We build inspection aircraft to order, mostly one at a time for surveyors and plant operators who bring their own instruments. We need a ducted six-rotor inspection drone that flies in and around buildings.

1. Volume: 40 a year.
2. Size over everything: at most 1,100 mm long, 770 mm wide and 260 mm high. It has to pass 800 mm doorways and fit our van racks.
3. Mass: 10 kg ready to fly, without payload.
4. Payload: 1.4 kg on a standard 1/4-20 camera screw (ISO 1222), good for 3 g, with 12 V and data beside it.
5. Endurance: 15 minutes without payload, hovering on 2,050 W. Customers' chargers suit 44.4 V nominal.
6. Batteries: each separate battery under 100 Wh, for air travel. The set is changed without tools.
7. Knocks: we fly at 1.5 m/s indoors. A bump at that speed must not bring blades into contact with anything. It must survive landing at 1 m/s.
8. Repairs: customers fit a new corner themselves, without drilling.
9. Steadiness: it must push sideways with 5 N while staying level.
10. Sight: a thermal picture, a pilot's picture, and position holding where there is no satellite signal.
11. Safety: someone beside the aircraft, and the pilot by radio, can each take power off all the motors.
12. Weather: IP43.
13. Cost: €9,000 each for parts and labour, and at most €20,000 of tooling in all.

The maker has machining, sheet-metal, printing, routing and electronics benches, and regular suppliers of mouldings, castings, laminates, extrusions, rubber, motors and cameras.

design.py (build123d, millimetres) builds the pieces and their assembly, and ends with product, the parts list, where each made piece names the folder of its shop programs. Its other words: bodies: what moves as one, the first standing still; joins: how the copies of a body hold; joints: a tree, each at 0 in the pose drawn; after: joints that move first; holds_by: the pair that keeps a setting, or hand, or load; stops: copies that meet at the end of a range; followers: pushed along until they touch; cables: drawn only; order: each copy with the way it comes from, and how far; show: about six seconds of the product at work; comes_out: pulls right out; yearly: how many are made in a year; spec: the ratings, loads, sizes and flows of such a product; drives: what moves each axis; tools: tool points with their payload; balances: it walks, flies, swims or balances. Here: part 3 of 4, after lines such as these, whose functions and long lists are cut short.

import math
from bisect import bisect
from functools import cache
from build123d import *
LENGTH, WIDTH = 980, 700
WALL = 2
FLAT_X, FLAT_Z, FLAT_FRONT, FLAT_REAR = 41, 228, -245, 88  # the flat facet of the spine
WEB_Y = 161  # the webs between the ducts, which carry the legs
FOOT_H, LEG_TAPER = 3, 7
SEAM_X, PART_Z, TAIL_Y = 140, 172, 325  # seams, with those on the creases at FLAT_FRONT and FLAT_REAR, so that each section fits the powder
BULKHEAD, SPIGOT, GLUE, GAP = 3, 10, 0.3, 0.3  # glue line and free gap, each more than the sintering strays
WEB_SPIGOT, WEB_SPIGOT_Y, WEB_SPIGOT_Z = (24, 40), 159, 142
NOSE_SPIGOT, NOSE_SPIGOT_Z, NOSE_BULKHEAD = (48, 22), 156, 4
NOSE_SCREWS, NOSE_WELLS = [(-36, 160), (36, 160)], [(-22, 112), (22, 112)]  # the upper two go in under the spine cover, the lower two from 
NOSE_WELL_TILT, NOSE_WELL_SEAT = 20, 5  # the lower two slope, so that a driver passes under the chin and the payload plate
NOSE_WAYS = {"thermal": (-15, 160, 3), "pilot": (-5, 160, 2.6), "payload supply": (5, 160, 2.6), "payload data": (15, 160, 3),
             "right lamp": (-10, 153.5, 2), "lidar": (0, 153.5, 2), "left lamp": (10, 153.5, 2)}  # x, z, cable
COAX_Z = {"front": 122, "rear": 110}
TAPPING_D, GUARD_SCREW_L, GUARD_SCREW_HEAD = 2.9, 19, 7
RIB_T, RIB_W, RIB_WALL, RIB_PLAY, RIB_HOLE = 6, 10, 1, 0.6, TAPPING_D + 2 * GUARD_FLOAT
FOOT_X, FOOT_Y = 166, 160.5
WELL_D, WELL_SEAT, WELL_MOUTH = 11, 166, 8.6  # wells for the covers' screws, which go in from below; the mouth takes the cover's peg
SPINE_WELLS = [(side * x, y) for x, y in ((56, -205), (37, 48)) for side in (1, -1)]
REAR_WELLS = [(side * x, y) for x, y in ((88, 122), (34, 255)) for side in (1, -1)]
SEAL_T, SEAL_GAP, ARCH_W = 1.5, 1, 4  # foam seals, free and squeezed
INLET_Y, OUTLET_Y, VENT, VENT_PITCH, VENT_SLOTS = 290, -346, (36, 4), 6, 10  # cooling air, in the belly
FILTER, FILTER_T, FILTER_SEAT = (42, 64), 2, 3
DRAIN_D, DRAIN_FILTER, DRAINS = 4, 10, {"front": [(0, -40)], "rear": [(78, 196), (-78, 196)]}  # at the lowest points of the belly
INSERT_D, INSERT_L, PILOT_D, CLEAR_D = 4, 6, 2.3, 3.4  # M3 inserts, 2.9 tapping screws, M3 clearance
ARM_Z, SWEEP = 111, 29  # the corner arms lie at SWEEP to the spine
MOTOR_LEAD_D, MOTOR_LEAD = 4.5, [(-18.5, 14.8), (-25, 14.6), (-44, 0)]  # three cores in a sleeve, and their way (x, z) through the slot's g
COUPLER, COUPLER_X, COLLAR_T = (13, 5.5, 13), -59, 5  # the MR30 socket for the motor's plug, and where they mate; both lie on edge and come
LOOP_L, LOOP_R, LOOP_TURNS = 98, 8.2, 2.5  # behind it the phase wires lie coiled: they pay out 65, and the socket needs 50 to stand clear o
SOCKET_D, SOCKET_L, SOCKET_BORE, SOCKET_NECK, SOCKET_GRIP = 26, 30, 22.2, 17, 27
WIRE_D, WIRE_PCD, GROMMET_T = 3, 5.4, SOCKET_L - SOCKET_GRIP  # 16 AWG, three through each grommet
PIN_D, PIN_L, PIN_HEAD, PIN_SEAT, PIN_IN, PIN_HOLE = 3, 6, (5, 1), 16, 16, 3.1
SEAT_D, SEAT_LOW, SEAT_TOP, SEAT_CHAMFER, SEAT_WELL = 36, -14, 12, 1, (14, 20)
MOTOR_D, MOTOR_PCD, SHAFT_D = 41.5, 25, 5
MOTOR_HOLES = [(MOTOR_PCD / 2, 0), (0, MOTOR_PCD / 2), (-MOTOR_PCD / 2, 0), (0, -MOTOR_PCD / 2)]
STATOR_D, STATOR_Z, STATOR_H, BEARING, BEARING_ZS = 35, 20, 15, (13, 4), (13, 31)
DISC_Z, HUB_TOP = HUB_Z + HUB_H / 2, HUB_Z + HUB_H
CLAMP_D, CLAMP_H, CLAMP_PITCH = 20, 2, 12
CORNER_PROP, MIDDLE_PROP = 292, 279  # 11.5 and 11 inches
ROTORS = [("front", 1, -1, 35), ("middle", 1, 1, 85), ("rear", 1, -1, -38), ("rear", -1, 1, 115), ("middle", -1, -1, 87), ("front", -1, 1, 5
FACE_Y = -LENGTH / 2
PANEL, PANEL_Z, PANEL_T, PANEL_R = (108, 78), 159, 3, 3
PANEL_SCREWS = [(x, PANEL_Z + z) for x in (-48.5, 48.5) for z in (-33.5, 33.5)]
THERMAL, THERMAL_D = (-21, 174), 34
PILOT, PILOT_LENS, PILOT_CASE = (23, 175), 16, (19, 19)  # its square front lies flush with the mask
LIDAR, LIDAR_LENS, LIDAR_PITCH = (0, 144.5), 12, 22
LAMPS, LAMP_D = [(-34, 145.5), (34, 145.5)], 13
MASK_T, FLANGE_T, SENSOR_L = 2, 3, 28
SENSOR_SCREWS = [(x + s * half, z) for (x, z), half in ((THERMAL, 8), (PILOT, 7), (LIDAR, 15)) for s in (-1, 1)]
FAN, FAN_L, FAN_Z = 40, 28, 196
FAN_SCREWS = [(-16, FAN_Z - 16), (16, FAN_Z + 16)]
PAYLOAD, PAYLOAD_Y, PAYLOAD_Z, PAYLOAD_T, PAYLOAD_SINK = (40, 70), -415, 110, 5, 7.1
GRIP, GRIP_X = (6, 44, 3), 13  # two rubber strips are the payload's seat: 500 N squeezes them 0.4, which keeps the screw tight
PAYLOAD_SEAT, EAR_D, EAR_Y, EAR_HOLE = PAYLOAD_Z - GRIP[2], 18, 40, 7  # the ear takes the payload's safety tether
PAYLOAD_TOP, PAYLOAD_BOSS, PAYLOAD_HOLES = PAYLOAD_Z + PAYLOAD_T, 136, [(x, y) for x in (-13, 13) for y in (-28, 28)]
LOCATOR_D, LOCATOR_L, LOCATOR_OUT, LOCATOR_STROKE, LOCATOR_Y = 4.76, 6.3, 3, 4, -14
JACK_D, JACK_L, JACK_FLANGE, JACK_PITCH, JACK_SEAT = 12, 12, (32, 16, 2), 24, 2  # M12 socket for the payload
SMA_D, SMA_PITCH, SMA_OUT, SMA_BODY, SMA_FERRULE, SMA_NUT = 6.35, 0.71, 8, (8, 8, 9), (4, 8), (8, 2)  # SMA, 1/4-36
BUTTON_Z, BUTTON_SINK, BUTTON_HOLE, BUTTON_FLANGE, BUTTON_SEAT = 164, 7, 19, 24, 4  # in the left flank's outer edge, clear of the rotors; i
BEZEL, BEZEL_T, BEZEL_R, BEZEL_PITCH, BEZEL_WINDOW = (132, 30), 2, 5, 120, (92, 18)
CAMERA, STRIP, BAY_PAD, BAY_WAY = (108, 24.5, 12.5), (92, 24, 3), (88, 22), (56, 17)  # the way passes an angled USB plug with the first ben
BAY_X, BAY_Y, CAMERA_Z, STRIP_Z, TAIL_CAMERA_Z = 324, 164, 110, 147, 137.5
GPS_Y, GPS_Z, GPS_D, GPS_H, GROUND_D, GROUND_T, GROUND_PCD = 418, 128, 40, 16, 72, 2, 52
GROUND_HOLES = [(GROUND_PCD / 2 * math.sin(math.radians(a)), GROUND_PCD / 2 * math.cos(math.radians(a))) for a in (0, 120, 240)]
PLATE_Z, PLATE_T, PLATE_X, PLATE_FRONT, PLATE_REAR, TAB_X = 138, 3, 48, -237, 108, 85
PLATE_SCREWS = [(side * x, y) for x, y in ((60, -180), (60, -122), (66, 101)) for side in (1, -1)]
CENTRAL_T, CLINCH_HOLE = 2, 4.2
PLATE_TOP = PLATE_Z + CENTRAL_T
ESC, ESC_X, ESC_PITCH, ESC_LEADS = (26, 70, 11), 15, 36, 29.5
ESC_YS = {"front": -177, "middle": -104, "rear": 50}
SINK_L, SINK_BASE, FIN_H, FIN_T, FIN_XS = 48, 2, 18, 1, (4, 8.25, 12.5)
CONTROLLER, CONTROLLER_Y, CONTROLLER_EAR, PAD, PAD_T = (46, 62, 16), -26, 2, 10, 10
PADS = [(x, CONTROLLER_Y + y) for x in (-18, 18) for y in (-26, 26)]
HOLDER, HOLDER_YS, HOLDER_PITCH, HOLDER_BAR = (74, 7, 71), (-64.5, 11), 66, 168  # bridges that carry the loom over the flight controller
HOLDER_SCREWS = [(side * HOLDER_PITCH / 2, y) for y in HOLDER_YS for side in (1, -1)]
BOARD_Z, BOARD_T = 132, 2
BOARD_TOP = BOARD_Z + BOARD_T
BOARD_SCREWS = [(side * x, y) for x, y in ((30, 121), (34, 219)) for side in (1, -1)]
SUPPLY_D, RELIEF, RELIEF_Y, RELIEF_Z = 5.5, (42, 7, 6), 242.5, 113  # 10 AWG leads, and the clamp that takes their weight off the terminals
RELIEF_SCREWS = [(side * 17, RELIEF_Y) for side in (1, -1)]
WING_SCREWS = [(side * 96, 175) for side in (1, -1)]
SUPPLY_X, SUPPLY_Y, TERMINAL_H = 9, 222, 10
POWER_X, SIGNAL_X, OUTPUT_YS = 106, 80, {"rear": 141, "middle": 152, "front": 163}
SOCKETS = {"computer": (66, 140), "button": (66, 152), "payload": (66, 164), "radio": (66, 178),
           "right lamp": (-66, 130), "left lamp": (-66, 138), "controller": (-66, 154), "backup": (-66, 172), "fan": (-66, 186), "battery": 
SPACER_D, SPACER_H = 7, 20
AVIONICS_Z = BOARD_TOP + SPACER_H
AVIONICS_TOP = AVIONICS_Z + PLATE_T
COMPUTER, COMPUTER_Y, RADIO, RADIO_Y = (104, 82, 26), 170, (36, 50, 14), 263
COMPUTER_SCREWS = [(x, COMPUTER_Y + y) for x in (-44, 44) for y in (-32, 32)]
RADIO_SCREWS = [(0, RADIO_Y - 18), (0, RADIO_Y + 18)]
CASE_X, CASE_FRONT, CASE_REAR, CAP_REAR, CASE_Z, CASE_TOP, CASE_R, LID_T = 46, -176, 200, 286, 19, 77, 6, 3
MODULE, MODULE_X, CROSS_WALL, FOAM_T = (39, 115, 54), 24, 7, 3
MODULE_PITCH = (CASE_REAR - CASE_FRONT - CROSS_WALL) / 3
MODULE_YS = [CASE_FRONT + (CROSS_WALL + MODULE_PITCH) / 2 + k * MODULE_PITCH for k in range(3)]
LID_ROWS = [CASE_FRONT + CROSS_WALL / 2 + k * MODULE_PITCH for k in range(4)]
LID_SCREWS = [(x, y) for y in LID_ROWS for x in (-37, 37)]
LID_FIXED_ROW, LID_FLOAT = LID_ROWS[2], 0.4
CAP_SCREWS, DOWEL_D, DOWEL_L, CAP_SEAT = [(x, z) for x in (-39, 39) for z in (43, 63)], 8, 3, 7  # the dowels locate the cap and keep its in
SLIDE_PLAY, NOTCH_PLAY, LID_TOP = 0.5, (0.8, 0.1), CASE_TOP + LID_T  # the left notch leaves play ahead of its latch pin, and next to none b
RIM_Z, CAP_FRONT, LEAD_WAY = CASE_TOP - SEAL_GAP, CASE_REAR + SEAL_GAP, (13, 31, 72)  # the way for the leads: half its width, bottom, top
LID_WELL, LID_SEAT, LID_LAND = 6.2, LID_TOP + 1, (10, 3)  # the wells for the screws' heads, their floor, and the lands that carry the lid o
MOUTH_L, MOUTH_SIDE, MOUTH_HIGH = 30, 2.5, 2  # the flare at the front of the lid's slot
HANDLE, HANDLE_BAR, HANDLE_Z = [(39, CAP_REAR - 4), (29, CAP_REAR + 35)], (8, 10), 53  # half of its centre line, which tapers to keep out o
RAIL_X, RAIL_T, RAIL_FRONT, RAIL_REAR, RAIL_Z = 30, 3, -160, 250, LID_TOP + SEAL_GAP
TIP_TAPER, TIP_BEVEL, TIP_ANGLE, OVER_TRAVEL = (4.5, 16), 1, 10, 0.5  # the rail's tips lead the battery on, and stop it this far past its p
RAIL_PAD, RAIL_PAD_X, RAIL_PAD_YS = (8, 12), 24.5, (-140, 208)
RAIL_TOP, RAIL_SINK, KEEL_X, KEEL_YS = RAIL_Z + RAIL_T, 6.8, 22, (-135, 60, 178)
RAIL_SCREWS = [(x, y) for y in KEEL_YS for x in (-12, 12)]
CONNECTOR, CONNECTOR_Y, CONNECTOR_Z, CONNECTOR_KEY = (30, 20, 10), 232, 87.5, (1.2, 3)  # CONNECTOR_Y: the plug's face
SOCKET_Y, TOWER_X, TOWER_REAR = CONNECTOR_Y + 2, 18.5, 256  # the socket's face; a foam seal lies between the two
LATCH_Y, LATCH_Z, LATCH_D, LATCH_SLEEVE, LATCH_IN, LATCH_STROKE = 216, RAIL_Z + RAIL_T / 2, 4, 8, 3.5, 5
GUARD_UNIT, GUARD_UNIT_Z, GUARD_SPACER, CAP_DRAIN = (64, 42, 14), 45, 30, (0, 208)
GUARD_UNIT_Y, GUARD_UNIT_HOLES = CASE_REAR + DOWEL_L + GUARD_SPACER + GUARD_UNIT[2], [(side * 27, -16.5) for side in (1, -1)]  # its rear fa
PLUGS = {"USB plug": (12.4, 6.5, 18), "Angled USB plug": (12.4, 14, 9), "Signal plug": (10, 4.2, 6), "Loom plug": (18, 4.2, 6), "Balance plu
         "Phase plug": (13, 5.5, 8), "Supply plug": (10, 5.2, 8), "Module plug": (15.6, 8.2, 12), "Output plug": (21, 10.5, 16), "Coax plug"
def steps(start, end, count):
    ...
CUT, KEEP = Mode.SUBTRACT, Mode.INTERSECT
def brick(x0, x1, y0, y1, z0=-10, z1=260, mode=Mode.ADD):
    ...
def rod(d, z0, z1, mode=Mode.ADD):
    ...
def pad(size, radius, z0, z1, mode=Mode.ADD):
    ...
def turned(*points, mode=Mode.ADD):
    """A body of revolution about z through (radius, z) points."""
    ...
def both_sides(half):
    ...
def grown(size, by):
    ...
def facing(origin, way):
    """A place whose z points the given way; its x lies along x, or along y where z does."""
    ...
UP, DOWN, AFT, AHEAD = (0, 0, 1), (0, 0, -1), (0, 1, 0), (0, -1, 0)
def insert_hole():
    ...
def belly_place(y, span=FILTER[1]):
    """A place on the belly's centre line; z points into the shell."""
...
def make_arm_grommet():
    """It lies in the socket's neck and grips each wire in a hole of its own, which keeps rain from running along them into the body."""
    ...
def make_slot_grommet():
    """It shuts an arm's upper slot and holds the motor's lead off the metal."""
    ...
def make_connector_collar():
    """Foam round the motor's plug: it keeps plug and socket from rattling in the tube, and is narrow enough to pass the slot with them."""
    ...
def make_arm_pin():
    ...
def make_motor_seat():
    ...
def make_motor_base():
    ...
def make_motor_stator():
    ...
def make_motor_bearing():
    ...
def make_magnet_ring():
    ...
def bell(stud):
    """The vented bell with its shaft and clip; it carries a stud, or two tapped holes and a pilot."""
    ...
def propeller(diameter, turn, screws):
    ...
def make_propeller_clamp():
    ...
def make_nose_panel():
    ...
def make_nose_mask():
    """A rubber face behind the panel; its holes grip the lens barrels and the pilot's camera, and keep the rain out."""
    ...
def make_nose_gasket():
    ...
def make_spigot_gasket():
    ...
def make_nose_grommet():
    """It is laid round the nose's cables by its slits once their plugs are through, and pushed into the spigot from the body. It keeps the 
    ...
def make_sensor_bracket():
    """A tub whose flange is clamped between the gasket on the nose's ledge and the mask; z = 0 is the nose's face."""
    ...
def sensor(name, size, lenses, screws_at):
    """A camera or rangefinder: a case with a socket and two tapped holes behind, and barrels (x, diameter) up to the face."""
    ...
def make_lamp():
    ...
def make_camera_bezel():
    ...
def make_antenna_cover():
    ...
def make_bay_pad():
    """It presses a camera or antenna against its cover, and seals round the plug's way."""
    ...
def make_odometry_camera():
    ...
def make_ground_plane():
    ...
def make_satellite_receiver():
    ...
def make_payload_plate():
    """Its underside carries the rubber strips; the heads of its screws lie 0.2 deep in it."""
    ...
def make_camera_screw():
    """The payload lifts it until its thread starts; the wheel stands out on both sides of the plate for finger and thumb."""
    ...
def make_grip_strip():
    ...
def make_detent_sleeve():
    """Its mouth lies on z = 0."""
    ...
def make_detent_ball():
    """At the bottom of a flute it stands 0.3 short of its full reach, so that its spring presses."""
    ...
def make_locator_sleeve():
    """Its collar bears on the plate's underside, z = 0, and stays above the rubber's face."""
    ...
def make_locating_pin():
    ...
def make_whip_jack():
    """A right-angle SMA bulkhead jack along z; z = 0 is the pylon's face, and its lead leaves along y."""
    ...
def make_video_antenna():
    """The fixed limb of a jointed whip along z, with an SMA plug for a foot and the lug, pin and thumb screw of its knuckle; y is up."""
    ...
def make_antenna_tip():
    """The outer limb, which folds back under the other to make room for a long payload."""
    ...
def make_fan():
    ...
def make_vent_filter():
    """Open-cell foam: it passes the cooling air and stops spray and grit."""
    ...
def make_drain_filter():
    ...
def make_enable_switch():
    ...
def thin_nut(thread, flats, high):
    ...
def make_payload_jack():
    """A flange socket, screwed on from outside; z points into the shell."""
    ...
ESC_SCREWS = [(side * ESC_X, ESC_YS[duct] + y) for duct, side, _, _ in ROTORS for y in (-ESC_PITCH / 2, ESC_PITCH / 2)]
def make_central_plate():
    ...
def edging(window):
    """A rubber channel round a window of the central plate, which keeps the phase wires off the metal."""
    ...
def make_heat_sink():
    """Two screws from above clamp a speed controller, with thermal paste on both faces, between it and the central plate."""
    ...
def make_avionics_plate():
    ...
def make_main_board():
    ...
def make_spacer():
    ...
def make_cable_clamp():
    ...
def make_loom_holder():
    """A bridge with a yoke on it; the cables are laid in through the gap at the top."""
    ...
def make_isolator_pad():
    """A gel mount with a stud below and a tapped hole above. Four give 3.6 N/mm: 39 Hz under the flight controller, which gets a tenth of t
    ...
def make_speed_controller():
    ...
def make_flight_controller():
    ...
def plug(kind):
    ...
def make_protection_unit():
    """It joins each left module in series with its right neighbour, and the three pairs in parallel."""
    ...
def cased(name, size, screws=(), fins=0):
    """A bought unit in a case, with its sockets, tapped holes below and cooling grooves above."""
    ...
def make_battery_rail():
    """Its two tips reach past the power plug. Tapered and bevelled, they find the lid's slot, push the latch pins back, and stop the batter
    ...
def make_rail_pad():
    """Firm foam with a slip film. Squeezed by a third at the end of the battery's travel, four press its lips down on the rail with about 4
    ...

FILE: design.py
def make_battery_case():
    """The lid's lands, with their inserts flush, stand proud of the rim, and the cap's dowels of the end wall: they set the squeeze of the two gaskets."""
    inner, (way, way_low, way_top) = CASE_X - WALL, LEAD_WAY
    with BuildPart() as case:
        brick(-CASE_X, CASE_X, CASE_FRONT, CASE_REAR, CASE_Z, RIM_Z)
        fillet(case.edges().filter_by(lambda e: e.center().Z < RIM_Z - 1 and e.center().Y < CASE_REAR - 1), CASE_R - 2)
        with Locations(*[(0, y) for y in MODULE_YS]):
            pad((2 * inner, MODULE_PITCH - CROSS_WALL), 1, CASE_Z + WALL, RIM_Z, CUT)
            pad((60, MODULE_PITCH - WALL), 1, CASE_Z + WALL, way_top, CUT)
        brick(MODULE[0] / 2 + 0.5 - MODULE_X, MODULE_X - MODULE[0] / 2 - 0.5, CASE_FRONT + 4, CASE_REAR - 4, CASE_Z + WALL, CASE_Z + 9)  # rib between the modules
        for y in MODULE_YS:  # keys: a module goes in only with its step toward the rear
            brick(-12, 12, y + MODULE[1] / 2 - 18, y + MODULE_PITCH / 2, CASE_Z + WALL, CASE_Z + 11)
        brick(-way, way, MODULE_YS[0], MODULE_YS[-1], way_low, RIM_Z, CUT)  # open above, so that a module lifts out with its leads
        brick(-way, way, MODULE_YS[-1], CASE_REAR, way_low, way_top, CUT)
        with Locations(*GUARD_UNIT_POSTS):
            rod(DOWEL_D, -DOWEL_L - CROSS_WALL, 0)
        with Locations(*[facing((x, CASE_REAR, z), AFT) for x, z in CAP_SCREWS]):
            rod(DOWEL_D, 0, DOWEL_L)
        with Locations(*LID_SCREWS):
            pad(LID_LAND, 1, RIM_Z, CASE_TOP)
        with Locations(*[(x, y, CASE_TOP) for x, y in LID_SCREWS], *[facing((x, CASE_REAR + DOWEL_L, z), AFT) for x, z in CAP_SCREWS], *GUARD_UNIT_POSTS):
            insert_hole()
    return case.part


def make_lid_gasket():
    with BuildPart() as gasket:
        with BuildSketch():
            with Locations((0, (CASE_FRONT + CASE_REAR) / 2)):
                RectangleRounded(2 * CASE_X, CASE_REAR - CASE_FRONT, 1)
            with Locations(*[(0, y) for y in MODULE_YS]):
                RectangleRounded(2 * (CASE_X - WALL - 1), MODULE_PITCH - CROSS_WALL - 1, 2, mode=CUT)
            with Locations(*LID_SCREWS):
                SlotOverall(*grown(LID_LAND, (INSERT_D - LID_LAND[1]) / 2), mode=CUT)
        extrude(amount=SEAL_T)
    return gasket.part


def make_cap_gasket():
    """Its x and y are the aircraft's x and z."""
    with BuildPart() as gasket:
        with BuildSketch():
            with Locations((0, (CASE_Z + RIM_Z) / 2)):
                RectangleRounded(2 * CASE_X, RIM_Z - CASE_Z, CASE_R - 2)
                RectangleRounded(2 * CAP_SCREWS[-1][0] - DOWEL_D - 2 * WALL - 2, 2 * LEAD_WAY[2] - CASE_Z - RIM_Z, 4, mode=CUT)
            with Locations(*CAP_SCREWS):
                Circle(DOWEL_D / 2, mode=CUT)
        extrude(amount=SEAL_T)
    return gasket.part


def make_battery_lid():
    """Its two lips hang on the edges of the rail. At the front the slot flares and the lips stand back, so that it is laid up against the rail's tips and pushed home."""
    slot, lip_z = RAIL_X + SLIDE_PLAY, RAIL_TOP
    with BuildPart() as lid:
        with BuildSketch(Plane.XZ.offset(-CASE_FRONT)):
            Polygon(*both_sides([(CASE_X, CASE_TOP), (CASE_X, lip_z + 0.7), (CASE_X - 2, lip_z + 2.7), (KEEL_X + 2, lip_z + 2.7), (KEEL_X + 2, lip_z), (slot, lip_z), (slot, LID_TOP)]), align=None)
        extrude(amount=CASE_REAR - CASE_FRONT - GAP, dir=AFT)
        for y, side, high in ((CASE_FRONT, MOUTH_SIDE, MOUTH_HIGH), (CASE_FRONT + MOUTH_L, 0, 0)):
            with BuildSketch(facing((0, y, (LID_TOP + lip_z) / 2), AHEAD)):
                Rectangle(2 * (slot + side), lip_z - LID_TOP + 2 * high)
        loft(mode=CUT)
        with BuildSketch(Plane.XY.offset(lip_z - 1)):
            Polygon(*both_sides([(slot + MOUTH_SIDE, CASE_FRONT), (slot, CASE_FRONT + 12), (KEEL_X + 2, CASE_FRONT + MOUTH_L)]), align=None)
        extrude(amount=5, mode=CUT)
        for width, floor in ((CLEAR_D, CASE_TOP), (LID_WELL, LID_SEAT)):
            with BuildSketch(Plane.XY.offset(floor)):
                with Locations(*[(x, y) for x, y in LID_SCREWS if y == LID_FIXED_ROW]):
                    Circle(width / 2)
                with Locations(*[(x, y) for x, y in LID_SCREWS if y != LID_FIXED_ROW]):
                    SlotOverall(width + 2 * LID_FLOAT, width, rotation=90)
            extrude(amount=20, mode=CUT)
        for row, end in ((LID_ROWS[0], CASE_FRONT), (LID_ROWS[-1], CASE_REAR)):  # the outer wells are open to the lid's ends
            with Locations(*[(x, 0) for x, y in LID_SCREWS if y == row]):
                brick(-LID_WELL / 2, LID_WELL / 2, row, end, LID_SEAT, mode=CUT)
    return lid.part


def make_battery_foam():
    """Stuck under the lid, it presses a pair of modules down."""
    with BuildPart() as foam:
        with BuildSketch():
            RectangleRounded(80, 90, 5)
        extrude(amount=FOAM_T)
    return foam.part


def make_battery_cap():
    _, length, high = CONNECTOR
    with BuildPart() as cap:
        brick(-CASE_X, CASE_X, CAP_FRONT, CAP_REAR, CASE_Z, LID_TOP)
        fillet(cap.edges().filter_by(lambda e: e.center().Z < LID_TOP - 1 and e.center().Y > CAP_FRONT + 1), CASE_R - 2)
        with BuildLine(Plane.XY.offset(HANDLE_Z)) as handle:
            FilletPolyline(*both_sides(HANDLE), radius=11)
        with BuildSketch(Plane(handle.line @ 0, x_dir=UP, z_dir=handle.line % 0)):
            RectangleRounded(*HANDLE_BAR, 2.5)
        sweep()
        brick(WALL - CASE_X, CASE_X - WALL, CAP_FRONT, CAP_REAR - WALL, CASE_Z + WALL, CASE_TOP - 3, CUT)
        brick(WALL - CASE_X, CASE_X - WALL, CAP_FRONT, CAP_FRONT + 3, LEAD_WAY[2], CASE_TOP)  # land for the gasket
        with Locations(*[facing((x, CASE_REAR, z), AFT) for x, z in CAP_SCREWS]):
            rod(DOWEL_D + 2 * WALL, SEAL_GAP, CAP_REAR - CASE_REAR - WALL)
            rod(DOWEL_D + 2 * GAP, 0, DOWEL_L, CUT)
            rod(CLEAR_D, 0, CAP_SEAT, CUT)
            rod(7, CAP_SEAT, CAP_REAR - CASE_REAR, CUT)
        for side in (1, -1):
            brick(side * TOWER_X, side * RAIL_X, RAIL_REAR + OVER_TRAVEL, TOWER_REAR, LID_TOP, RAIL_TOP)  # stop for the rail's tip
            brick(side * (RAIL_X + GAP), side * CASE_X, CAP_FRONT, LATCH_Y + 12, LID_TOP, LATCH_Z + 7)  # cheek for the latch
            with Locations(facing((side * (RAIL_X + GAP), LATCH_Y, LATCH_Z), (side, 0, 0))):
                rod(LATCH_SLEEVE + 2 * GLUE, 0, CASE_X, CUT)
                rod(LATCH_D + 0.6, -LATCH_IN - 1, 0, CUT)
        brick(-TOWER_X, TOWER_X, SOCKET_Y, TOWER_REAR, LID_TOP, CONNECTOR_Z + high / 2)  # tower for the socket
        connector_pocket(SOCKET_Y + length / 2, CONNECTOR_Z - high / 2 - GLUE, 100)
        with Locations((0, SOCKET_Y + length / 2)):  # the plugs on the socket's leads pass this way
            pad((26, 13), 3, CASE_TOP - 4, CONNECTOR_Z, CUT)
        with Locations(CAP_DRAIN):
            rod(DRAIN_D, CASE_Z, CASE_Z + WALL, CUT)
    return cap.part


def make_battery_module():
    """A 6S pack; its power leads and its balance lead leave from the step at its inner rear corner."""
    w, l, h = MODULE
    with BuildPart() as module:
        Box(w, l, h)
        fillet(module.edges(), 2)
        brick(-w / 2, 9 - w / 2, l / 2 - 20, l / 2, -h, h, CUT)
    return module.part


def connector(pins):
    """Half of the power connector, along z from the mating face, with two power and four signal contacts. The pins are the aircraft's; the battery's live contacts lie hidden in their sockets."""
    width, length, high = CONNECTOR
    with BuildPart() as half:
        pad((width, high), 1, -length, 0)
        with Locations((0, 0, -length / 2)):
            Box(width + 2 * CONNECTOR_KEY[0], high, CONNECTOR_KEY[1])
        with GridLocations(2 * SUPPLY_X, 1, 2, 1):
            if pins:
                turned((0, 0), (3, 0), (3, 11), (2, 12), (0, 12))
            else:
                rod(6.05, -13, 0, CUT)
        with GridLocations(3, 3, 2, 2):
            if pins:
                rod(1, 0, 7)
            else:
                rod(1.1, -8, 0, CUT)
    return half.part


def make_socket_seal():
    """It keeps rain off the contacts, and holds the battery back against its latch pins."""
    with BuildPart() as seal:
        with BuildSketch():
            RectangleRounded(CONNECTOR[0], CONNECTOR[2], 1)
            RectangleRounded(6, 6, 1, mode=CUT)
            with GridLocations(2 * SUPPLY_X, 1, 2, 1):
                Circle(3.1, mode=CUT)
        extrude(amount=FOAM_T)
    return seal.part


def make_latch_sleeve():
    length = CASE_X - RAIL_X - SLIDE_PLAY
    with BuildPart() as sleeve:
        turned((LATCH_D / 2 + 0.03, -length), (LATCH_SLEEVE / 2, -length), (LATCH_SLEEVE / 2, 0), (5.5, 0), (5.5, 2), (LATCH_D / 2 + 0.03, 2))
    return sleeve.part


def make_latch_pin():
    tip = RAIL_X - LATCH_IN - CASE_X
    with BuildPart() as pin:
        turned((0, tip), (LATCH_D / 2 - 0.8, tip), (LATCH_D / 2, tip + 0.8), (LATCH_D / 2, 2), (4.5, 2), (4.5, 8), (7, 10), (7, 12), (0, 13))
    return pin.part


# ==== Standard parts ====

def screw(d, length, head, high, dome=0.2):
    with BuildPart() as part:
        turned((0, -length), (d / 2 - 0.3, -length), (d / 2, 0.3 - length), (d / 2, 0), (head / 2, 0), (head / 2, high - dome), (head / 2 - dome, high), (0, high))
        with BuildSketch(Plane.XY.offset(high)):
            RegularPolygon(d / 3, 6, major_radius=False)
        extrude(amount=-high / 2, mode=CUT)
    return part.part


def cap_screw(length):
    return screw(3, length, 5.5, 3)


def button_screw(length):
    return screw(3, length, 5.7, 1.65, 1.3)


def tapping_screw(length):
    return screw(TAPPING_D, length, 5.5, 2.4, 1)


def make_guard_screw():
    with BuildPart() as part:
        add(tapping_screw(GUARD_SCREW_L))
        rod(GUARD_SCREW_HEAD, 0, 0.7)
    return part.part


def countersunk_screw(length):
    with BuildPart() as part:
        turned((0, -length), (1.5, -length), (1.5, -1.86), (3.36, 0), (0, 0))
    return part.part


def make_clinch_nut():
    with BuildPart() as nut:
        turned((1.5, -0.9), (CLINCH_HOLE / 2, -0.9), (CLINCH_HOLE / 2, 0), (3.15, 0), (3.15, 1.5), (1.5, 1.5))
    return nut.part


def ring(outside, bore, z0, z1):
    with BuildPart() as part:
        rod(outside, z0, z1)
        if bore:
            rod(bore, z0, z1, CUT)
    return part.part


def make_propeller_nut():
    with BuildPart() as nut:
        with BuildSketch():
            RegularPolygon(4, 6, major_radius=False)
        extrude(amount=4.7)
        rod(7.4, 4.7, 6.2)
        Hole(SHAFT_D / 2)
    return nut.part


def make_foot():
    with BuildPart() as foot:
        turned((0, -FOOT_H), (5, -FOOT_H), (6, 0), (0, 0))
    return foot.part


# ==== Where the copies stand ====

def copies(name, *numbers):
    return [f"{name}-{k}" for k in numbers]


def every(name, places):
    return copies(name, *range(1, len(places) + 1))


def on_nose(x, z, out=0):
    return facing((x, FACE_Y - out, z), AHEAD)


def direction(place, way=UP):
    return list((place * Pos(*way)).position - place.position)


SIDES = (1, -1)
FRAMES = [rotor_place(duct, side) for duct, side, _, _ in ROTORS]
ROOTS = [root_place(duct, side) for duct, side, _, _ in ROTORS]
SPUN = [frame * Rot(0, 0, blades - math.degrees(math.atan2(*direction(frame, (1, 0, 0))[1::-1]))) for frame, (*_, blades) in zip(FRAMES, ROTORS)]
CORNERS, MIDDLES = (0, 2, 3, 5), (1, 4)
BAYS = [bay_place(1, -1), bay_place(-1, -1), TAIL_BAY, bay_place(1, 1), bay_place(-1, 1)]
FLIP = Rot(180, 0, 0)
GPS = Pos(0, GPS_Y, GPS_Z)
POWER_PLUG, BATTERY_SOCKET = facing((0, CONNECTOR_Y, CONNECTOR_Z), AFT), facing((0, SOCKET_Y, CONNECTOR_Z), AHEAD)
LATCHES = [facing((side * CASE_X, LATCH_Y, LATCH_Z), (side, 0, 0)) for side in SIDES]
MODULES = [Pos(side * MODULE_X, y, CASE_Z + WALL + MODULE[2] / 2) * Rot(0, 90 - 90 * side, 0) for y in MODULE_YS for side in SIDES]
BUTTON = facing((WIDTH / 2 - BUTTON_SINK, WEB_Y, BUTTON_Z), (1, 0, 0))
FILTERS = [belly_place(y) * Pos(0, 0, FILTER_SEAT - FILTER_T) for y in (INLET_Y, OUTLET_Y)]
DRAIN_FILTERS = [place * FLIP for body in DRAINS for place in drain_places(body)] + [Pos(*CAP_DRAIN, CASE_Z + WALL)]
RAIL_PADS = [Pos(side * RAIL_PAD_X, y, z) for y, z in zip(RAIL_PAD_YS, (RAIL_Z - SEAL_T, LID_TOP)) for side in SIDES]
CLINCH_NUTS = [facing((x, y, PLATE_Z), DOWN) for x, y in ESC_SCREWS + PADS]
GRIP_STRIPS = [Pos(side * GRIP_X, PAYLOAD_Y, PAYLOAD_SEAT) for side in SIDES]
LOCATOR = Pos(0, PAYLOAD_Y + LOCATOR_Y, PAYLOAD_Z)
COUPLERS = [frame * facing((COUPLER_X, 0, 0), (1, 0, 0)) * UPRIGHT for frame in FRAMES]
UNITS = {
    "Thermal camera": [on_nose(*THERMAL)], "Pilot camera": [on_nose(*PILOT)], "Lidar": [on_nose(*LIDAR)], "Odometry camera": BAYS[:3],
    "Speed controller": [Pos(side * ESC_X, ESC_YS[duct], PLATE_TOP) * Rot(0, 0, 180 * (duct == "middle")) for duct, side, _, _ in ROTORS],
    "Flight controller": [Pos(0, CONTROLLER_Y, PLATE_TOP + PAD_T)], "Computer": [Pos(0, COMPUTER_Y, AVIONICS_TOP)], "Radio": [Pos(0, RADIO_Y, AVIONICS_TOP)],
    "Protection unit": [facing((0, GUARD_UNIT_Y, GUARD_UNIT_Z), AHEAD)], "Motor socket": [place * Pos(0, 0, -COUPLER[2]) for place in COUPLERS],
}
# For each kind of plug, the unit that each copy sits in, and its place.
PLUGGED = {kind: [(f"{unit}-{n}", at * place) for unit, ats in UNITS.items() for n, at in enumerate(ats, 1) for takes, place in PORTS[unit].values() if takes == kind] for kind in PLUGS}


def rib_places(end):
    left, flip = rib_plane(end), lambda v: Vector(-v.X, v.Y, v.Z)
    return [left.location, Plane(flip(left.offset(RIB_T).origin), x_dir=flip(left.x_dir), z_dir=-flip(left.z_dir)).location]


# Brass inserts: the piece that takes them, and their places.
INSERTS = {
    "front plate": ("Front body-1", [Pos(x, y, PLATE_Z) for x, y in PLATE_SCREWS if y < FLAT_REAR]),
    "front rail": ("Front body-1", [facing((x, y, RAIL_TOP), DOWN) for x, y in RAIL_SCREWS if y < FLAT_REAR]),
    "front nose": ("Front body-1", NOSE_WELL_INSERTS),
    "rear plate": ("Rear body-1", [Pos(x, y, PLATE_Z) for x, y in PLATE_SCREWS if y > FLAT_REAR] + [Pos(x, y, BOARD_Z) for x, y in BOARD_SCREWS + WING_SCREWS]),
    "rear rail": ("Rear body-1", [facing((x, y, RAIL_TOP), DOWN) for x, y in RAIL_SCREWS if y > FLAT_REAR]),
    "nose joint": ("Nose shell-1", [facing((x, FLAT_FRONT, z), AFT) for x, z in NOSE_SCREWS]),
    "nose panel": ("Nose shell-1", [on_nose(x, z) for x, z in PANEL_SCREWS]),
    "payload": ("Nose shell-1", PAYLOAD_POSTS),
    "spine cover": ("Spine cover-1", [facing((x, y, PART_Z - 2), DOWN) for x, y in SPINE_WELLS]),
    "rear cover": ("Rear cover-1", [facing((x, y, PART_Z - 2), DOWN) for x, y in REAR_WELLS]),
    "battery lid": ("Battery case-1", [Pos(x, y, CASE_TOP) for x, y in LID_SCREWS]),
    "battery cap": ("Battery case-1", [facing((x, CASE_REAR + DOWEL_L, z), AFT) for x, z in CAP_SCREWS] + GUARD_UNIT_POSTS),
}
INSERT_PLACES = [place for _, places in INSERTS.values() for place in places]
INSERT_COPIES = {key: [f"Insert-{INSERT_PLACES.index(place) + 1}" for place in places] for key, (_, places) in INSERTS.items()}

# Screws: the standard part, and their places. Those in metal threads go in with thread locker.
SCREWS = {
    "Nose screw": ("ISO4762 M3x10", [facing((x, FLAT_FRONT + NOSE_BULKHEAD, z), AFT) for x, z in NOSE_SCREWS]),
    "Chin screw": ("ISO4762 M3x12", [well * Pos(0, 0, NOSE_WELL_SEAT) for well in NOSE_WELL_PLACES]),
    "Cover screw": ("ISO4762 M3x10", [facing((x, y, WELL_SEAT), DOWN) for x, y in SPINE_WELLS + REAR_WELLS]),
    "Plate screw": ("ISO4762 M3x8", [Pos(x, y, PLATE_TOP) for x, y in PLATE_SCREWS]),
    "Controller screw": ("ISO4762 M3x20", [Pos(x, y, PLATE_TOP + ESC[2] + SINK_BASE) for x, y in ESC_SCREWS]),
    "Isolator screw": ("ISO4762 M3x6", [Pos(x, y, PLATE_TOP + PAD_T + CONTROLLER_EAR) for x, y in PADS]),
    "Computer screw": ("ISO4762 M3x8", [facing((x, y, AVIONICS_Z), DOWN) for x, y in COMPUTER_SCREWS + RADIO_SCREWS]),
    "Stack screw": ("ISO4762 M3x30", [Pos(x, y, AVIONICS_TOP) for x, y in BOARD_SCREWS]),
    "Wing screw": ("ISO4762 M3x8", [Pos(x, y, BOARD_TOP) for x, y in WING_SCREWS]),
    "Lid screw": ("ISO4762 M3x10", [Pos(x, y, LID_SEAT) for x, y in LID_SCREWS]),
    "Cap screw": ("ISO4762 M3x10", [facing((x, CASE_REAR + CAP_SEAT, z), AFT) for x, z in CAP_SCREWS]),
    "Protection screw": ("ISO4762 M3x50", [post * Pos(0, 0, GUARD_SPACER + GUARD_UNIT[2]) for post in GUARD_UNIT_POSTS]),
    "Sensor screw": ("ISO4762 M2x6", [facing((x, FACE_Y + SENSOR_L + WALL, z), AFT) for x, z in SENSOR_SCREWS]),
    "Panel screw": ("ISO7380 M3x8", [on_nose(x, z, PANEL_T) for x, z in PANEL_SCREWS]),
    "Motor screw": ("ISO7380 M3x30", [frame * Pos(x, y, SEAT_LOW) * FLIP for frame in FRAMES for x, y in MOTOR_HOLES]),
    "Clamp screw": ("ISO7380 M3x14", [SPUN[k] * Pos(side * CLAMP_PITCH / 2, 0, HUB_TOP + CLAMP_H) for k in CORNERS for side in SIDES]),
    "Rail screw": ("ISO10642 M3x8", [facing((x, y, RAIL_Z), DOWN) for x, y in RAIL_SCREWS]),
    "Guard screw": ("thread-forming screw for plastics 2.9 x 19, pan head with washer 7", [place * FLIP for end in (-1, 1) for side in SIDES for place in rib_screws(end, side)]),
    "Bay screw": ("TAPPING 2.9x9.5", [bay * Pos(side * BEZEL_PITCH / 2, 0, -BEZEL_T) * FLIP for bay in BAYS for side in SIDES] + [GPS * Pos(x, y, -GROUND_T) * FLIP for x, y in GROUND_HOLES]),
    "Relief screw": ("TAPPING 2.9x13", [Pos(x, y, RELIEF_Z + RELIEF[2]) for x, y in RELIEF_SCREWS]),
    "Holder screw": ("TAPPING 2.9x13", [facing((x, y, PLATE_Z), DOWN) for x, y in HOLDER_SCREWS]),
    "Payload screw": ("ISO10642 M3x10", [post * Pos(0, 0, PAYLOAD_T + 3.36 - PAYLOAD_SINK / 2) for post in PAYLOAD_POSTS]),
    "Jack screw": ("TAPPING 2.9x9.5", [JACK * Pos(side * JACK_PITCH / 2, 0, -JACK_FLANGE[2]) * FLIP for side in SIDES]),
    "Fan screw": ("TAPPING 2.9x38", [facing((x, FLAT_FRONT, z), AFT) for x, z in FAN_SCREWS]),
}


def placed(part, places):
    return [place * part for place in places]


def screws(name):
    return every(name, SCREWS[name][1])


def plugged(kind):
    return placed(plug(kind), [place for _, place in PLUGGED[kind]])


def plugs_in(unit):
    """The plugs in this copy, each with its place."""
    return [(f"{kind}-{n}", place) for kind, sat in PLUGGED.items() for n, (host, place) in enumerate(sat, 1) if host == unit]


# ==== Harness ====

def mark(body, point, way):
    return [body, [round(v, 2) for v in point], [round(v, 3) for v in way]]


def lead(d, colour, points, beside=(0, 0, 0), body="frame", radius=None, before=()):
    """A cable along straight runs with round bends, after the marks that come before them; beside shifts it, so that wires lie side by side."""
    points, shift, radius = [Vector(p) for p in points], Vector(beside), radius or 3.3 * d
    ways = [(b - a).normalized() for a, b in zip(points, points[1:])]
    marks = [(points[0] + shift, ways[0])]
    for corner, a, b in zip(points[1:], ways, ways[1:]):
        angle = a.get_angle(b)
        back = radius * math.tan(math.radians(angle) / 2)
        turned_shift = shift.rotate(Axis((0, 0, 0), a.cross(b)), angle)
        marks += [(corner - a * back + shift, a), (corner + b * back + turned_shift, b)]
        shift = turned_shift
    marks.append((points[-1] + shift, ways[-1]))
    return {"d": d, "finish": f"{colour} rubber", "through": [*before, *[mark(body, p, way) for p, way in marks]]}


def from_plug(unit, name, run, copy=0):
    """A cable's first two points: where it leaves its plug, and the corner so far on."""
    kind, place = PORTS[unit][name]
    return [tuple((UNITS[unit][copy] * place * Pos(0, 0, PLUGS[kind][2] + out)).position) for out in (0, run)]


def to_plug(unit, name, run, copy=0):
    return from_plug(unit, name, run, copy)[::-1]


def from_socket(name, level):
    x, y = SOCKETS[name]
    return [(x, y, BOARD_TOP + 7), (x, y, level)]


def to_socket(name, level):
    return from_socket(name, level)[::-1]


def service_loop(k, angle):
    """The marks of one phase wire's coil in an arm, which opens from the socket to the tube's wall and closes again to this angle, in line with its hole in the grommet."""
    def at(t):
        radius = WIRE_PCD / 2 + (LOOP_R - WIRE_PCD / 2) * math.sin(math.pi * t) ** 1.5
        twist = math.radians(angle) + LOOP_TURNS * (2 * math.pi * (t - 1) - math.sin(2 * math.pi * t))
        return (FRAMES[k] * Pos(COUPLER_X - COUPLER[2] - LOOP_L * t, -radius * math.sin(twist), radius * math.cos(twist))).position

    return [mark("frame", at(t), (at(t + 1e-6) - at(t)).normalized()) for t in steps(0, 1, 28)[:-1]]


def rotor_leads(k):
    """A motor's lead to its plug, three phase wires from the socket through the arm to a speed controller's plug, and that controller's supply and throttle leads to the main board."""
    duct, side, _, _ = ROTORS[k]
    in_arm = lambda *points: [(FRAMES[k] * Pos(u, 0, v)).position for u, v in points]
    x, top, phase_end = side * ESC_X, PLATE_TOP + ESC[2], to_plug("Speed controller", "phases", 13, k)
    supply_y = ESC_YS[duct] + (ESC_LEADS if duct == "middle" else -ESC_LEADS)
    riser = {"front": [(56, -158)], "middle": [(4.5, -105), (56, -149)], "rear": [(76, 152), (46, 112), (46, 73)]}[duct]
    way = [*in_arm((COUPLER_X - COUPLER[2] - LOOP_L, 0), (root_x(duct) - SOCKET_L - {"front": 14, "middle": 11, "rear": 8}[duct], 0)),
           *[(side * u, v, ARM_Z) for u, v in riser], (side * riser[-1][0], *phase_end[0][1:]), *phase_end]
    up, along = Vector(direction(FRAMES[k])), Axis((0, 0, 0), direction(FRAMES[k], (1, 0, 0)))
    phases = [lead(WIRE_D, "black", way, up.rotate(along, angle) * WIRE_PCD / 2, radius=12, before=service_loop(k, angle)) for angle in (0, 120, 240)]
    level, at = {"rear": 187, "middle": 193, "front": 199}[duct], OUTPUT_YS[duct]
    run = lambda start, z, dx: [(side * start, at, BOARD_TOP + 7), (side * start, at - dx, z), (side * 66, at - 4 - dx, z), (x + side * (5 + dx), 92, z), (x + side * dx, supply_y, z), (x + side * dx, supply_y, top)]
    return [lead(MOTOR_LEAD_D, "black", [*in_arm(*MOTOR_LEAD), from_plug("Motor socket", "motor", 0, k)[0]]), *phases,
            lead(WIRE_D, "red", run(POWER_X - 2.5, level, 0)), lead(WIRE_D, "black", run(POWER_X + 2.5, level, 3.5)), lead(1.6, "white", run(SIGNAL_X, level - 3, 6.5))]

def battery_leads():
    """Inside the pack: each module's two power leads and its balance lead to their plugs, and the socket's power and data leads, whose loops let the cap stand 70 off while they are plugged in."""
    y_out, z_out, loop_y = SOCKET_Y + CONNECTOR[1] / 2, CONNECTOR_Z - CONNECTOR[2] / 2, CAP_REAR - 6
    end = lambda port, dx=0: Vector(from_plug("Protection unit", port, 0)[0]) + (dx, 0, 0)
    loop = lambda x, z, to: [(x, y_out, z_out), (x, y_out, z), (to.X, loop_y, z), (to.X, loop_y, to.Z), to]
    cables = [lead(2, "grey", loop(0, 72, end("data")), body="battery")]
    for side, colour in ((1, "red"), (-1, "black")):
        cables.append(lead(SUPPLY_D, colour, loop(side * SUPPLY_X, 65.5, end("output", side * 5.5)), body="battery", radius=3 * SUPPLY_D))
        for row, y in enumerate(MODULE_YS):
            rear, power = y + MODULE[1] / 2, ("power", side, row)
            for d, shade, to, lift, turn_y in ((3.5, "red", end(power, side * 3.6), 1.8, 203), (3.5, "black", end(power, -side * 3.6), -1.8, 208), (2.6, "white", end(("balance", side, row)), 0, 203)):
                lane = [(side * u, v, to.Z + lift) for u, v in ((9, rear - 20), (9, rear - 14), (2, rear), (2, turn_y))]
                cables.append(lead(d, shade, [*lane, to - (0, 6, 0), to], body="battery"))
    return cables


def from_nose(name, colour, start, straight_from, level, *on):
    """A cable from the nose through its hole in the grommet, and up over the heat sinks."""
    x, z, d = NOSE_WAYS[name]
    return lead(d, colour, [*start, (x, straight_from, z), (x, -236, z), (x / 2, -210, level), *on])


def harness():
    plug_y, plug_top, lug_z, backs = CONNECTOR_Y - CONNECTOR[1] / 2, CONNECTOR_Z + CONNECTOR[2] / 2, BOARD_TOP + TERMINAL_H + 3, FACE_Y + SENSOR_L
    grip, ferrule = (CAMERA[2] + 5.5, PLUGS["Angled USB plug"][1] / 2), (WHIP * FERRULE).position
    from_jack = lambda dx: [tuple((JACK * Pos(0, -dx, JACK_L + out)).position) for out in (0, 22)]
    from_lamp = lambda x, z: [(x, backs, z), (x, backs + 16, z)]
    cables = [cable for k in range(6) for cable in rotor_leads(k)] + battery_leads()
    for side, name, colour in ((1, "left", "red"), (-1, "right", "black")):
        x = side * SUPPLY_X
        cables += [
            lead(SUPPLY_D, colour, [(x, plug_y, plug_top), (x, plug_y, RELIEF_Z), (x, 263, RELIEF_Z), (x, 263, lug_z), (x, SUPPLY_Y, lug_z)], radius=3 * SUPPLY_D),
            lead(3, "black", [*[(side * BAY_X, grip[1] - BAY_Y + out, CAMERA_Z + grip[0]) for out in (0, 15)], (side * 250, -WEB_Y, 136), (side * 122, -WEB_SPIGOT_Y, 146), (side * 85, -135, 180),
                              (side * 26, -78, 180), (side * 26, 88, 180), *to_plug("Computer", f"{name} camera", 8)]),
            lead(1.8, "grey", [(side * BAY_X, BAY_Y + 20, STRIP_Z + STRIP[2]), (side * BAY_X, BAY_Y + 20, 168), (side * 250, WEB_Y, 168), (side * 155, WEB_SPIGOT_Y, 153), (side * 122, WEB_SPIGOT_Y, 153),
                               (side * 100, 180, 178), (side * 14, 232, 189), *to_plug("Radio", f"{name} antenna", 8)]),
        ]
    return cables + [
        from_nose("thermal", "black", from_plug("Thermal camera", "data", 8), -385, 180, (-13, -110, 180), (-13, 88, 180), *to_plug("Computer", "thermal", 8)),
        from_nose("pilot", "black", from_plug("Pilot camera", "data", 10), -385, 198, (11.5, -110, 198), (11.5, 100, 198), (4, 220, 196), *to_plug("Radio", "pilot", 19)),
        from_nose("lidar", "grey", from_plug("Lidar", "data", 10), -385, 180, (-3, -110, 180), *to_plug("Flight controller", "lidar", 8)),
        *[from_nose(name, "yellow", from_lamp(*lamp), -385, 184, (x, -110, 184), (x, 90, 184), *to_socket(name, 180)) for name, lamp, x in zip(("right lamp", "left lamp"), LAMPS, (-12, -9.5))],
        from_nose("payload supply", "red", from_jack(-2), -256, 187, (2, -180, 189), (2, -130, 180), (4, 95, 179), (16, 122, 187), *to_socket("payload", 187)),
        from_nose("payload data", "black", from_jack(2), -256, 180, (13, -110, 180), (13, 88, 180), *to_plug("Computer", "payload", 8)),
        lead(1.6, "red", [(-17, FLAT_FRONT, FAN_Z), (-17, -215, FAN_Z), (-26, -190, 206), (-26, 90, 206), (-60, 165, 200), *to_socket("fan", 200)]),
        lead(2.6, "blue", [(WIDTH / 2 - BUTTON_SINK - 24, WEB_Y, BUTTON_Z), (290, WEB_Y, BUTTON_Z), (155, 157, 149), (80, 157, 151), *to_socket("button", 151)]),
        lead(4, "grey", [*from_plug("Flight controller", "board", 15), (-6, 108, 187), (-30, 135, 190), *to_socket("controller", 190)]),
        lead(3, "grey", [*from_plug("Flight controller", "backup", 12), (6, 95, 184), (-20, 150, 195), *to_socket("backup", 195)]),
        lead(2, "grey", [*from_plug("Flight controller", "computer", 20), (-1.5, 75, 191), *to_plug("Computer", "controller", 12)]),
        lead(2, "green", [*from_plug("Flight controller", "radio", 17), (6, 110, 189), (-4, 220, 191), *to_plug("Radio", "controller", 14)]),
        lead(2.6, "red", [*from_socket("computer", 156), (72, 165, 171), *to_plug("Computer", "board", 12)]),
        lead(2.6, "red", [*from_socket("radio", 187), *to_plug("Radio", "board", 10)]),
        lead(2, "grey", [from_plug("Computer", "radio", 0)[0], from_plug("Radio", "computer", 0)[0]]),
        lead(2, "grey", [(0, plug_y, plug_top), (0, plug_y, 124), (-55, 233, 124), (-55, 233, 149), *to_socket("battery", 149)]),
        lead(3, "black", [(grip[1], LENGTH / 2 - BEZEL_T - grip[0], TAIL_CAMERA_Z), (22, LENGTH / 2 - BEZEL_T - grip[0], TAIL_CAMERA_Z), (22, 448, 150), (6, 390, 152), (6, 316, 152), (-6, 298, 178), (-23, 272, 178),
                          *to_plug("Computer", "tail camera", 12)]),
        lead(2.6, "grey", [(0, GPS_Y - GPS_D / 2, GPS_Z + 13), (0, 385, GPS_Z + 13), (-6, 350, 152), (-6, 316, 152), (-16, 300, 188), (-8, 200, 198), (6, 100, 198), *to_plug("Flight controller", "receiver", 26)]),
        lead(1.8, "grey", [ferrule, (0, ferrule.Y, COAX_Z["front"]), (0, 110, COAX_Z["front"]), (0, 150, COAX_Z["rear"]), (0, 190, COAX_Z["rear"]), (3.5, 215, COAX_Z["rear"]),
                           (3.5, 258, 140), (9, 305, 140), *to_plug("Radio", "whip", 7)]),
    ]


if __name__ == "__main__":
    assembly = Compound(children=[
        Location() * make_front_body(),  # Front body-1
        Location() * make_rear_body(),  # Rear body-1
        Location() * make_spine_cover(),  # Spine cover-1
        Location() * make_rear_cover(),  # Rear cover-1
        Pos(0, 0, PART_Z) * make_cover_gasket(),  # Cover gasket-1
        facing((0, FLAT_FRONT + SEAL_GAP, 0), AHEAD) * make_front_seal(),  # Front seal-1
        facing((0, FLAT_REAR + GAP - SEAL_GAP + SEAL_T, 0), AHEAD) * make_rear_seal(),  # Rear seal-1
        Location() * make_nose_shell(),  # Nose shell-1
        Location() * make_tail_shell(),  # Tail shell-1
        Location() * make_front_left_side(),  # Front left side-1
        Location() * make_front_right_side(),  # Front right side-1
        Location() * make_rear_left_side(),  # Rear left side-1
        Location() * make_rear_right_side(),  # Rear right side-1
        Location() * make_front_left_guard(),  # Front left guard-1
        Location() * make_front_right_guard(),  # Front right guard-1
        Location() * make_rear_left_guard(),  # Rear left guard-1
        Location() * make_rear_right_guard(),  # Rear right guard-1
        *placed(make_front_guard_rib(), rib_places(-1)),  # Front guard rib
        *placed(make_rear_guard_rib(), rib_places(1)),  # Rear guard rib
        *placed(make_foot(), [Pos(side * FOOT_X, end * FOOT_Y, FOOT_H) for end in (-1, 1) for side in SIDES]),  # Foot
        *placed(make_arm_socket(), ROOTS),  # Arm socket
        *placed(make_arm_grommet(), [root * Pos(0, 0, -SOCKET_L) for root in ROOTS]),  # Arm grommet
        *placed(make_corner_arm(), [FRAMES[k] for k in CORNERS]),  # Corner arm
        *placed(make_middle_arm(), [FRAMES[k] for k in MIDDLES]),  # Middle arm
        *placed(make_arm_pin(), [root * facing((PIN_SEAT, 0, -PIN_IN), (1, 0, 0)) for root in ROOTS]),  # Arm pin
        *placed(make_slot_grommet(), FRAMES),  # Slot grommet
        *placed(cased("Motor socket", COUPLER), UNITS["Motor socket"]),  # Motor socket
        *placed(make_connector_collar(), [place * Pos(0, 0, 1) for place in COUPLERS]),  # Connector collar
        *placed(make_motor_seat(), FRAMES),  # Motor seat
        *placed(make_motor_base(), FRAMES),  # Motor base
        *placed(make_motor_stator(), FRAMES),  # Motor stator
        *placed(make_motor_bearing(), [frame * Pos(0, 0, z) for frame in FRAMES for z in BEARING_ZS]),  # Motor bearing
        *placed(make_magnet_ring(), SPUN),  # Magnet ring
        *placed(bell(False), [SPUN[k] for k in CORNERS]),  # Corner bell
        *placed(bell(True), [SPUN[k] for k in MIDDLES]),  # Middle bell
        *placed(propeller(CORNER_PROP, -1, True), [SPUN[0], SPUN[2]]),  # Corner propeller CW
        *placed(propeller(CORNER_PROP, 1, True), [SPUN[3], SPUN[5]]),  # Corner propeller CCW
        SPUN[1] * propeller(MIDDLE_PROP, 1, False),  # Middle propeller CCW-1
        SPUN[4] * propeller(MIDDLE_PROP, -1, False),  # Middle propeller CW-1
        *placed(make_propeller_clamp(), [SPUN[k] * Pos(0, 0, HUB_TOP) for k in CORNERS]),  # Propeller clamp
        *placed(ring(10, 5.3, 0, 1), [SPUN[k] * Pos(0, 0, HUB_TOP) for k in MIDDLES]),  # Propeller washer
        *placed(make_propeller_nut(), [SPUN[k] * Pos(0, 0, HUB_TOP + 1) for k in MIDDLES]),  # Propeller nut
        on_nose(0, 0) * make_nose_panel(),  # Nose panel-1
        on_nose(0, 0, -MASK_T) * make_nose_mask(),  # Nose mask-1
        on_nose(0, 0) * make_sensor_bracket(),  # Sensor bracket-1
        on_nose(0, 0, -MASK_T - FLANGE_T - SEAL_GAP) * make_nose_gasket(),  # Nose gasket-1
        facing((0, FLAT_FRONT + GROMMET_T, 0), AHEAD) * make_nose_grommet(),  # Nose grommet-1
        NOSE_JOINT * Pos(0, 0, -SEAL_GAP) * make_spigot_gasket(),  # Spigot gasket-1
        UNITS["Thermal camera"][0] * sensor("Thermal camera", (22, 22, 14), [(0, THERMAL_D - 3)], 8),  # Thermal camera-1
        UNITS["Pilot camera"][0] * sensor("Pilot camera", (*PILOT_CASE, SENSOR_L), [(0, PILOT_LENS)], 7),  # Pilot camera-1
        UNITS["Lidar"][0] * sensor("Lidar", (40, 14, 20), [(side * LIDAR_PITCH / 2, LIDAR_LENS) for side in SIDES], 15),  # Lidar-1
        *placed(make_lamp(), [on_nose(*p) for p in LAMPS]),  # Lamp
        facing((0, FLAT_FRONT, FAN_Z), AHEAD) * make_fan(),  # Fan-1
        *placed(make_vent_filter(), FILTERS),  # Vent filter
        *placed(make_drain_filter(), DRAIN_FILTERS),  # Drain filter
        Pos(0, PAYLOAD_Y, PAYLOAD_Z) * make_payload_plate(),  # Payload plate-1
        Pos(0, PAYLOAD_Y, PAYLOAD_TOP) * make_camera_screw(),  # Camera screw-1
        *placed(make_grip_strip(), GRIP_STRIPS),  # Grip strip
        DETENT * make_detent_sleeve(),  # Detent sleeve-1
        DETENT * make_detent_ball(),  # Detent ball-1
        LOCATOR * make_locator_sleeve(),  # Locator sleeve-1
        LOCATOR * Pos(0, 0, -GRIP[2] - LOCATOR_OUT) * make_locating_pin(),  # Locating pin-1
        JACK * make_payload_jack(),  # Payload jack-1
        WHIP * make_whip_jack(),  # Whip jack-1
        WHIP * thin_nut(SMA_D, *SMA_NUT),  # Whip nut-1
        WHIP * make_video_antenna(),  # Video antenna-1
        WHIP * make_antenna_tip(),  # Antenna tip-1
        *placed(make_bay_pad(), [bay * Pos(0, 0, unit[2] + SEAL_GAP - SEAL_T) for bay, unit in zip(BAYS, [CAMERA] * 3 + [STRIP] * 2)]),  # Bay pad
        *placed(make_odometry_camera(), UNITS["Odometry camera"]),  # Odometry camera
        *placed(make_camera_bezel(), [bay * Pos(0, 0, -BEZEL_T) for bay in BAYS[:3]]),  # Camera bezel
        *placed(cased("Strip antenna", STRIP), BAYS[3:]),  # Strip antenna
        *placed(make_antenna_cover(), [bay * Pos(0, 0, -BEZEL_T) for bay in BAYS[3:]]),  # Antenna cover
        GPS * Pos(0, 0, -GROUND_T) * make_ground_plane(),  # Ground plane-1
        GPS * make_satellite_receiver(),  # Satellite receiver-1
        BUTTON * make_enable_switch(),  # Enable switch-1
        BUTTON * ring(11, 0, -4, 1),  # Enable button-1
        Pos(0, 0, PLATE_Z) * make_central_plate(),  # Central plate-1
        *placed(make_clinch_nut(), CLINCH_NUTS),  # Clinch nut
        *placed(edging("front"), window_places("front")),  # Front edging
        *placed(edging("rear"), window_places("rear")),  # Rear edging
        *placed(make_speed_controller(), UNITS["Speed controller"]),  # Speed controller
        *placed(make_heat_sink(), [place * Pos(0, 0, ESC[2]) for place in UNITS["Speed controller"]]),  # Heat sink
        *placed(make_loom_holder(), [Pos(0, y, PLATE_TOP) for y in HOLDER_YS]),  # Loom holder
        *placed(make_isolator_pad(), [Pos(x, y, PLATE_TOP) for x, y in PADS]),  # Isolator pad
        UNITS["Flight controller"][0] * make_flight_controller(),  # Flight controller-1
        Pos(0, RELIEF_Y, RELIEF_Z) * make_cable_clamp(),  # Cable clamp-1
        Pos(0, 0, BOARD_Z) * make_main_board(),  # Main board-1
        *placed(make_spacer(), [Pos(x, y, BOARD_TOP) for x, y in BOARD_SCREWS]),  # Spacer
        Pos(0, 0, AVIONICS_Z) * make_avionics_plate(),  # Avionics plate-1
        UNITS["Computer"][0] * cased("Computer", COMPUTER, [(x, y - COMPUTER_Y) for x, y in COMPUTER_SCREWS], 20),  # Computer-1
        UNITS["Radio"][0] * cased("Radio", RADIO, [(x, y - RADIO_Y) for x, y in RADIO_SCREWS]),  # Radio-1
        Pos(0, 0, RAIL_Z) * make_battery_rail(),  # Battery rail-1
        *placed(make_rail_pad(), RAIL_PADS),  # Rail pad
        POWER_PLUG * connector(True),  # Power plug-1
        Location() * make_battery_case(),  # Battery case-1
        Location() * make_battery_lid(),  # Battery lid-1
        Location() * make_battery_cap(),  # Battery cap-1
        Pos(0, 0, CASE_TOP - SEAL_T) * make_lid_gasket(),  # Lid gasket-1
        facing((0, CASE_REAR + SEAL_T, 0), AHEAD) * make_cap_gasket(),  # Cap gasket-1
        *placed(make_battery_module(), MODULES),  # Battery module
        *placed(make_battery_foam(), [Pos(0, y, CASE_TOP - FOAM_T) for y in MODULE_YS]),  # Battery foam
        UNITS["Protection unit"][0] * make_protection_unit(),  # Protection unit-1
        *placed(ring(SPACER_D, CLEAR_D, 0, GUARD_SPACER), GUARD_UNIT_POSTS),  # Protection spacer
        BATTERY_SOCKET * connector(False),  # Battery socket-1
        BATTERY_SOCKET * make_socket_seal(),  # Socket seal-1
        *placed(make_latch_sleeve(), LATCHES),  # Latch sleeve
        *placed(make_latch_pin(), LATCHES),  # Latch pin
        *plugged("USB plug"),  # USB plug
        *plugged("Angled USB plug"),  # Angled USB plug
        *plugged("Signal plug"),  # Signal plug
        *plugged("Loom plug"),  # Loom plug
        *plugged("Balance plug"),  # Balance plug
        *plugged("Phase plug"),  # Phase plug
        *plugged("Supply plug"),  # Supply plug
        *plugged("Module plug"),  # Module plug
        *plugged("Output plug"),  # Output plug
        *plugged("Coax plug"),  # Coax plug
        *placed(ring(INSERT_D, 3, -INSERT_L, 0), INSERT_PLACES),  # Insert
        *placed(cap_screw(10), SCREWS["Nose screw"][1]),  # Nose screw
        *placed(cap_screw(12), SCREWS["Chin screw"][1]),  # Chin screw
        *placed(cap_screw(10), SCREWS["Cover screw"][1]),  # Cover screw
        *placed(cap_screw(8), SCREWS["Plate screw"][1]),  # Plate screw
        *placed(cap_screw(20), SCREWS["Controller screw"][1]),  # Controller screw
        *placed(cap_screw(6), SCREWS["Isolator screw"][1]),  # Isolator screw
        *placed(cap_screw(8), SCREWS["Computer screw"][1]),  # Computer screw
        *placed(cap_screw(30), SCREWS["Stack screw"][1]),  # Stack screw
        *placed(cap_screw(8), SCREWS["Wing screw"][1]),  # Wing screw
        *placed(cap_screw(10), SCREWS["Lid screw"][1]),  # Lid screw
        *placed(cap_screw(10), SCREWS["Cap screw"][1]),  # Cap screw
        *placed(cap_screw(50), SCREWS["Protection screw"][1]),  # Protection screw
        *placed(screw(2, 6, 3.8, 2), SCREWS["Sensor screw"][1]),  # Sensor screw
        *placed(button_screw(8), SCREWS["Panel screw"][1]),  # Panel screw
        *placed(button_screw(30), SCREWS["Motor screw"][1]),  # Motor screw
        *placed(button_screw(14), SCREWS["Clamp screw"][1]),  # Clamp screw
        *placed(countersunk_screw(8), SCREWS["Rail screw"][1]),  # Rail screw
        *placed(make_guard_screw(), SCREWS["Guard screw"][1]),  # Guard screw
        *placed(tapping_screw(9.5), SCREWS["Bay screw"][1]),  # Bay screw
        *placed(tapping_screw(13), SCREWS["Relief screw"][1]),  # Relief screw
        *placed(tapping_screw(13), SCREWS["Holder screw"][1]),  # Holder screw
        *placed(countersunk_screw(10), SCREWS["Payload screw"][1]),  # Payload screw
        *placed(tapping_screw(9.5), SCREWS["Jack screw"][1]),  # Jack screw
        *placed(tapping_screw(38), SCREWS["Fan screw"][1]),  # Fan screw
    ])


# ==== The product ====

GREY = "#d3d4d1 paint"
ALUMINIUM, SHEET = "aluminium 6061-T6", "aluminium 5052-H32"
MOTOR = "brushless outrunner motor 3515, 300 KV, 44 V 900 W"
PLUNGER = "spring-loaded index plunger, self-returning, without rest position, smooth body 8 for bonding, pin 4, stroke 5"
SWITCH = "latching changeover push switch 19 mm, IP67, gold contacts, 24 V 3 A, with light ring"
ANTENNA = "jointed whip antenna 1.3 GHz with friction knuckle and SMA plug"
BALL_PLUNGER = "ball plunger, smooth body 6 x 7, ball 5, stroke 1.6, spring 7 to 14 N"
SPRUNG_PIN = "spring-loaded locating pin 3/16 inch for camera plates, press-in sleeve 7 with collar, stroke 4, spring 2 to 4 N"
PLUG_NAMES = {"USB plug": ("USB cable plug, straight", 3), "Angled USB plug": ("USB-C cable plug, right-angled", 3), "Signal plug": ("JST GH latching plug, 6 poles", 0.3), "Loom plug": ("JST GH latching plug, 12 poles", 0.5),
              "Balance plug": ("JST GH latching plug, 9 poles", 0.4), "Phase plug": ("MR30 keyed plug, 3 poles, 30 A", 2), "Supply plug": ("XT30 keyed plug, 2 poles", 1.5), "Coax plug": ("SMA coaxial plug", 3),
              "Module plug": ("XT60 keyed plug, 2 poles, 60 A peak", 3.5), "Output plug": ("XT90 keyed plug, 2 poles, 90 A, 120 A peak", 7)}
SIDE_NAMES = ["Front left side", "Front right side", "Rear left side", "Rear right side"]
GUARD_NAMES = ["Front left guard", "Front right guard", "Rear left guard", "Rear right guard"]
ARMS = ["Corner arm-1", "Middle arm-1", "Corner arm-2", "Corner arm-3", "Middle arm-2", "Corner arm-4"]
BELLS = [name.replace("arm", "bell") for name in ARMS]
PROPS = ["Corner propeller CW-1", "Middle propeller CCW-1", "Corner propeller CW-2", "Corner propeller CCW-1", "Middle propeller CW-1", "Corner propeller CCW-2"]
HOSTS = ["Rear body-1" if duct == "rear" else "Front body-1" for duct, *_ in ROTORS]
MOTOR_PLUGS = [plugs_in(name)[0][0] for name in every("Motor socket", ROTORS)]
RIBS = copies("Front guard rib", 1, 2) + copies("Rear guard rib", 1, 2)
EDGINGS = copies("Front edging", 1, 2) + copies("Rear edging", 1, 2)
BAY_UNITS = copies("Odometry camera", 1, 2, 3) + copies("Strip antenna", 1, 2)
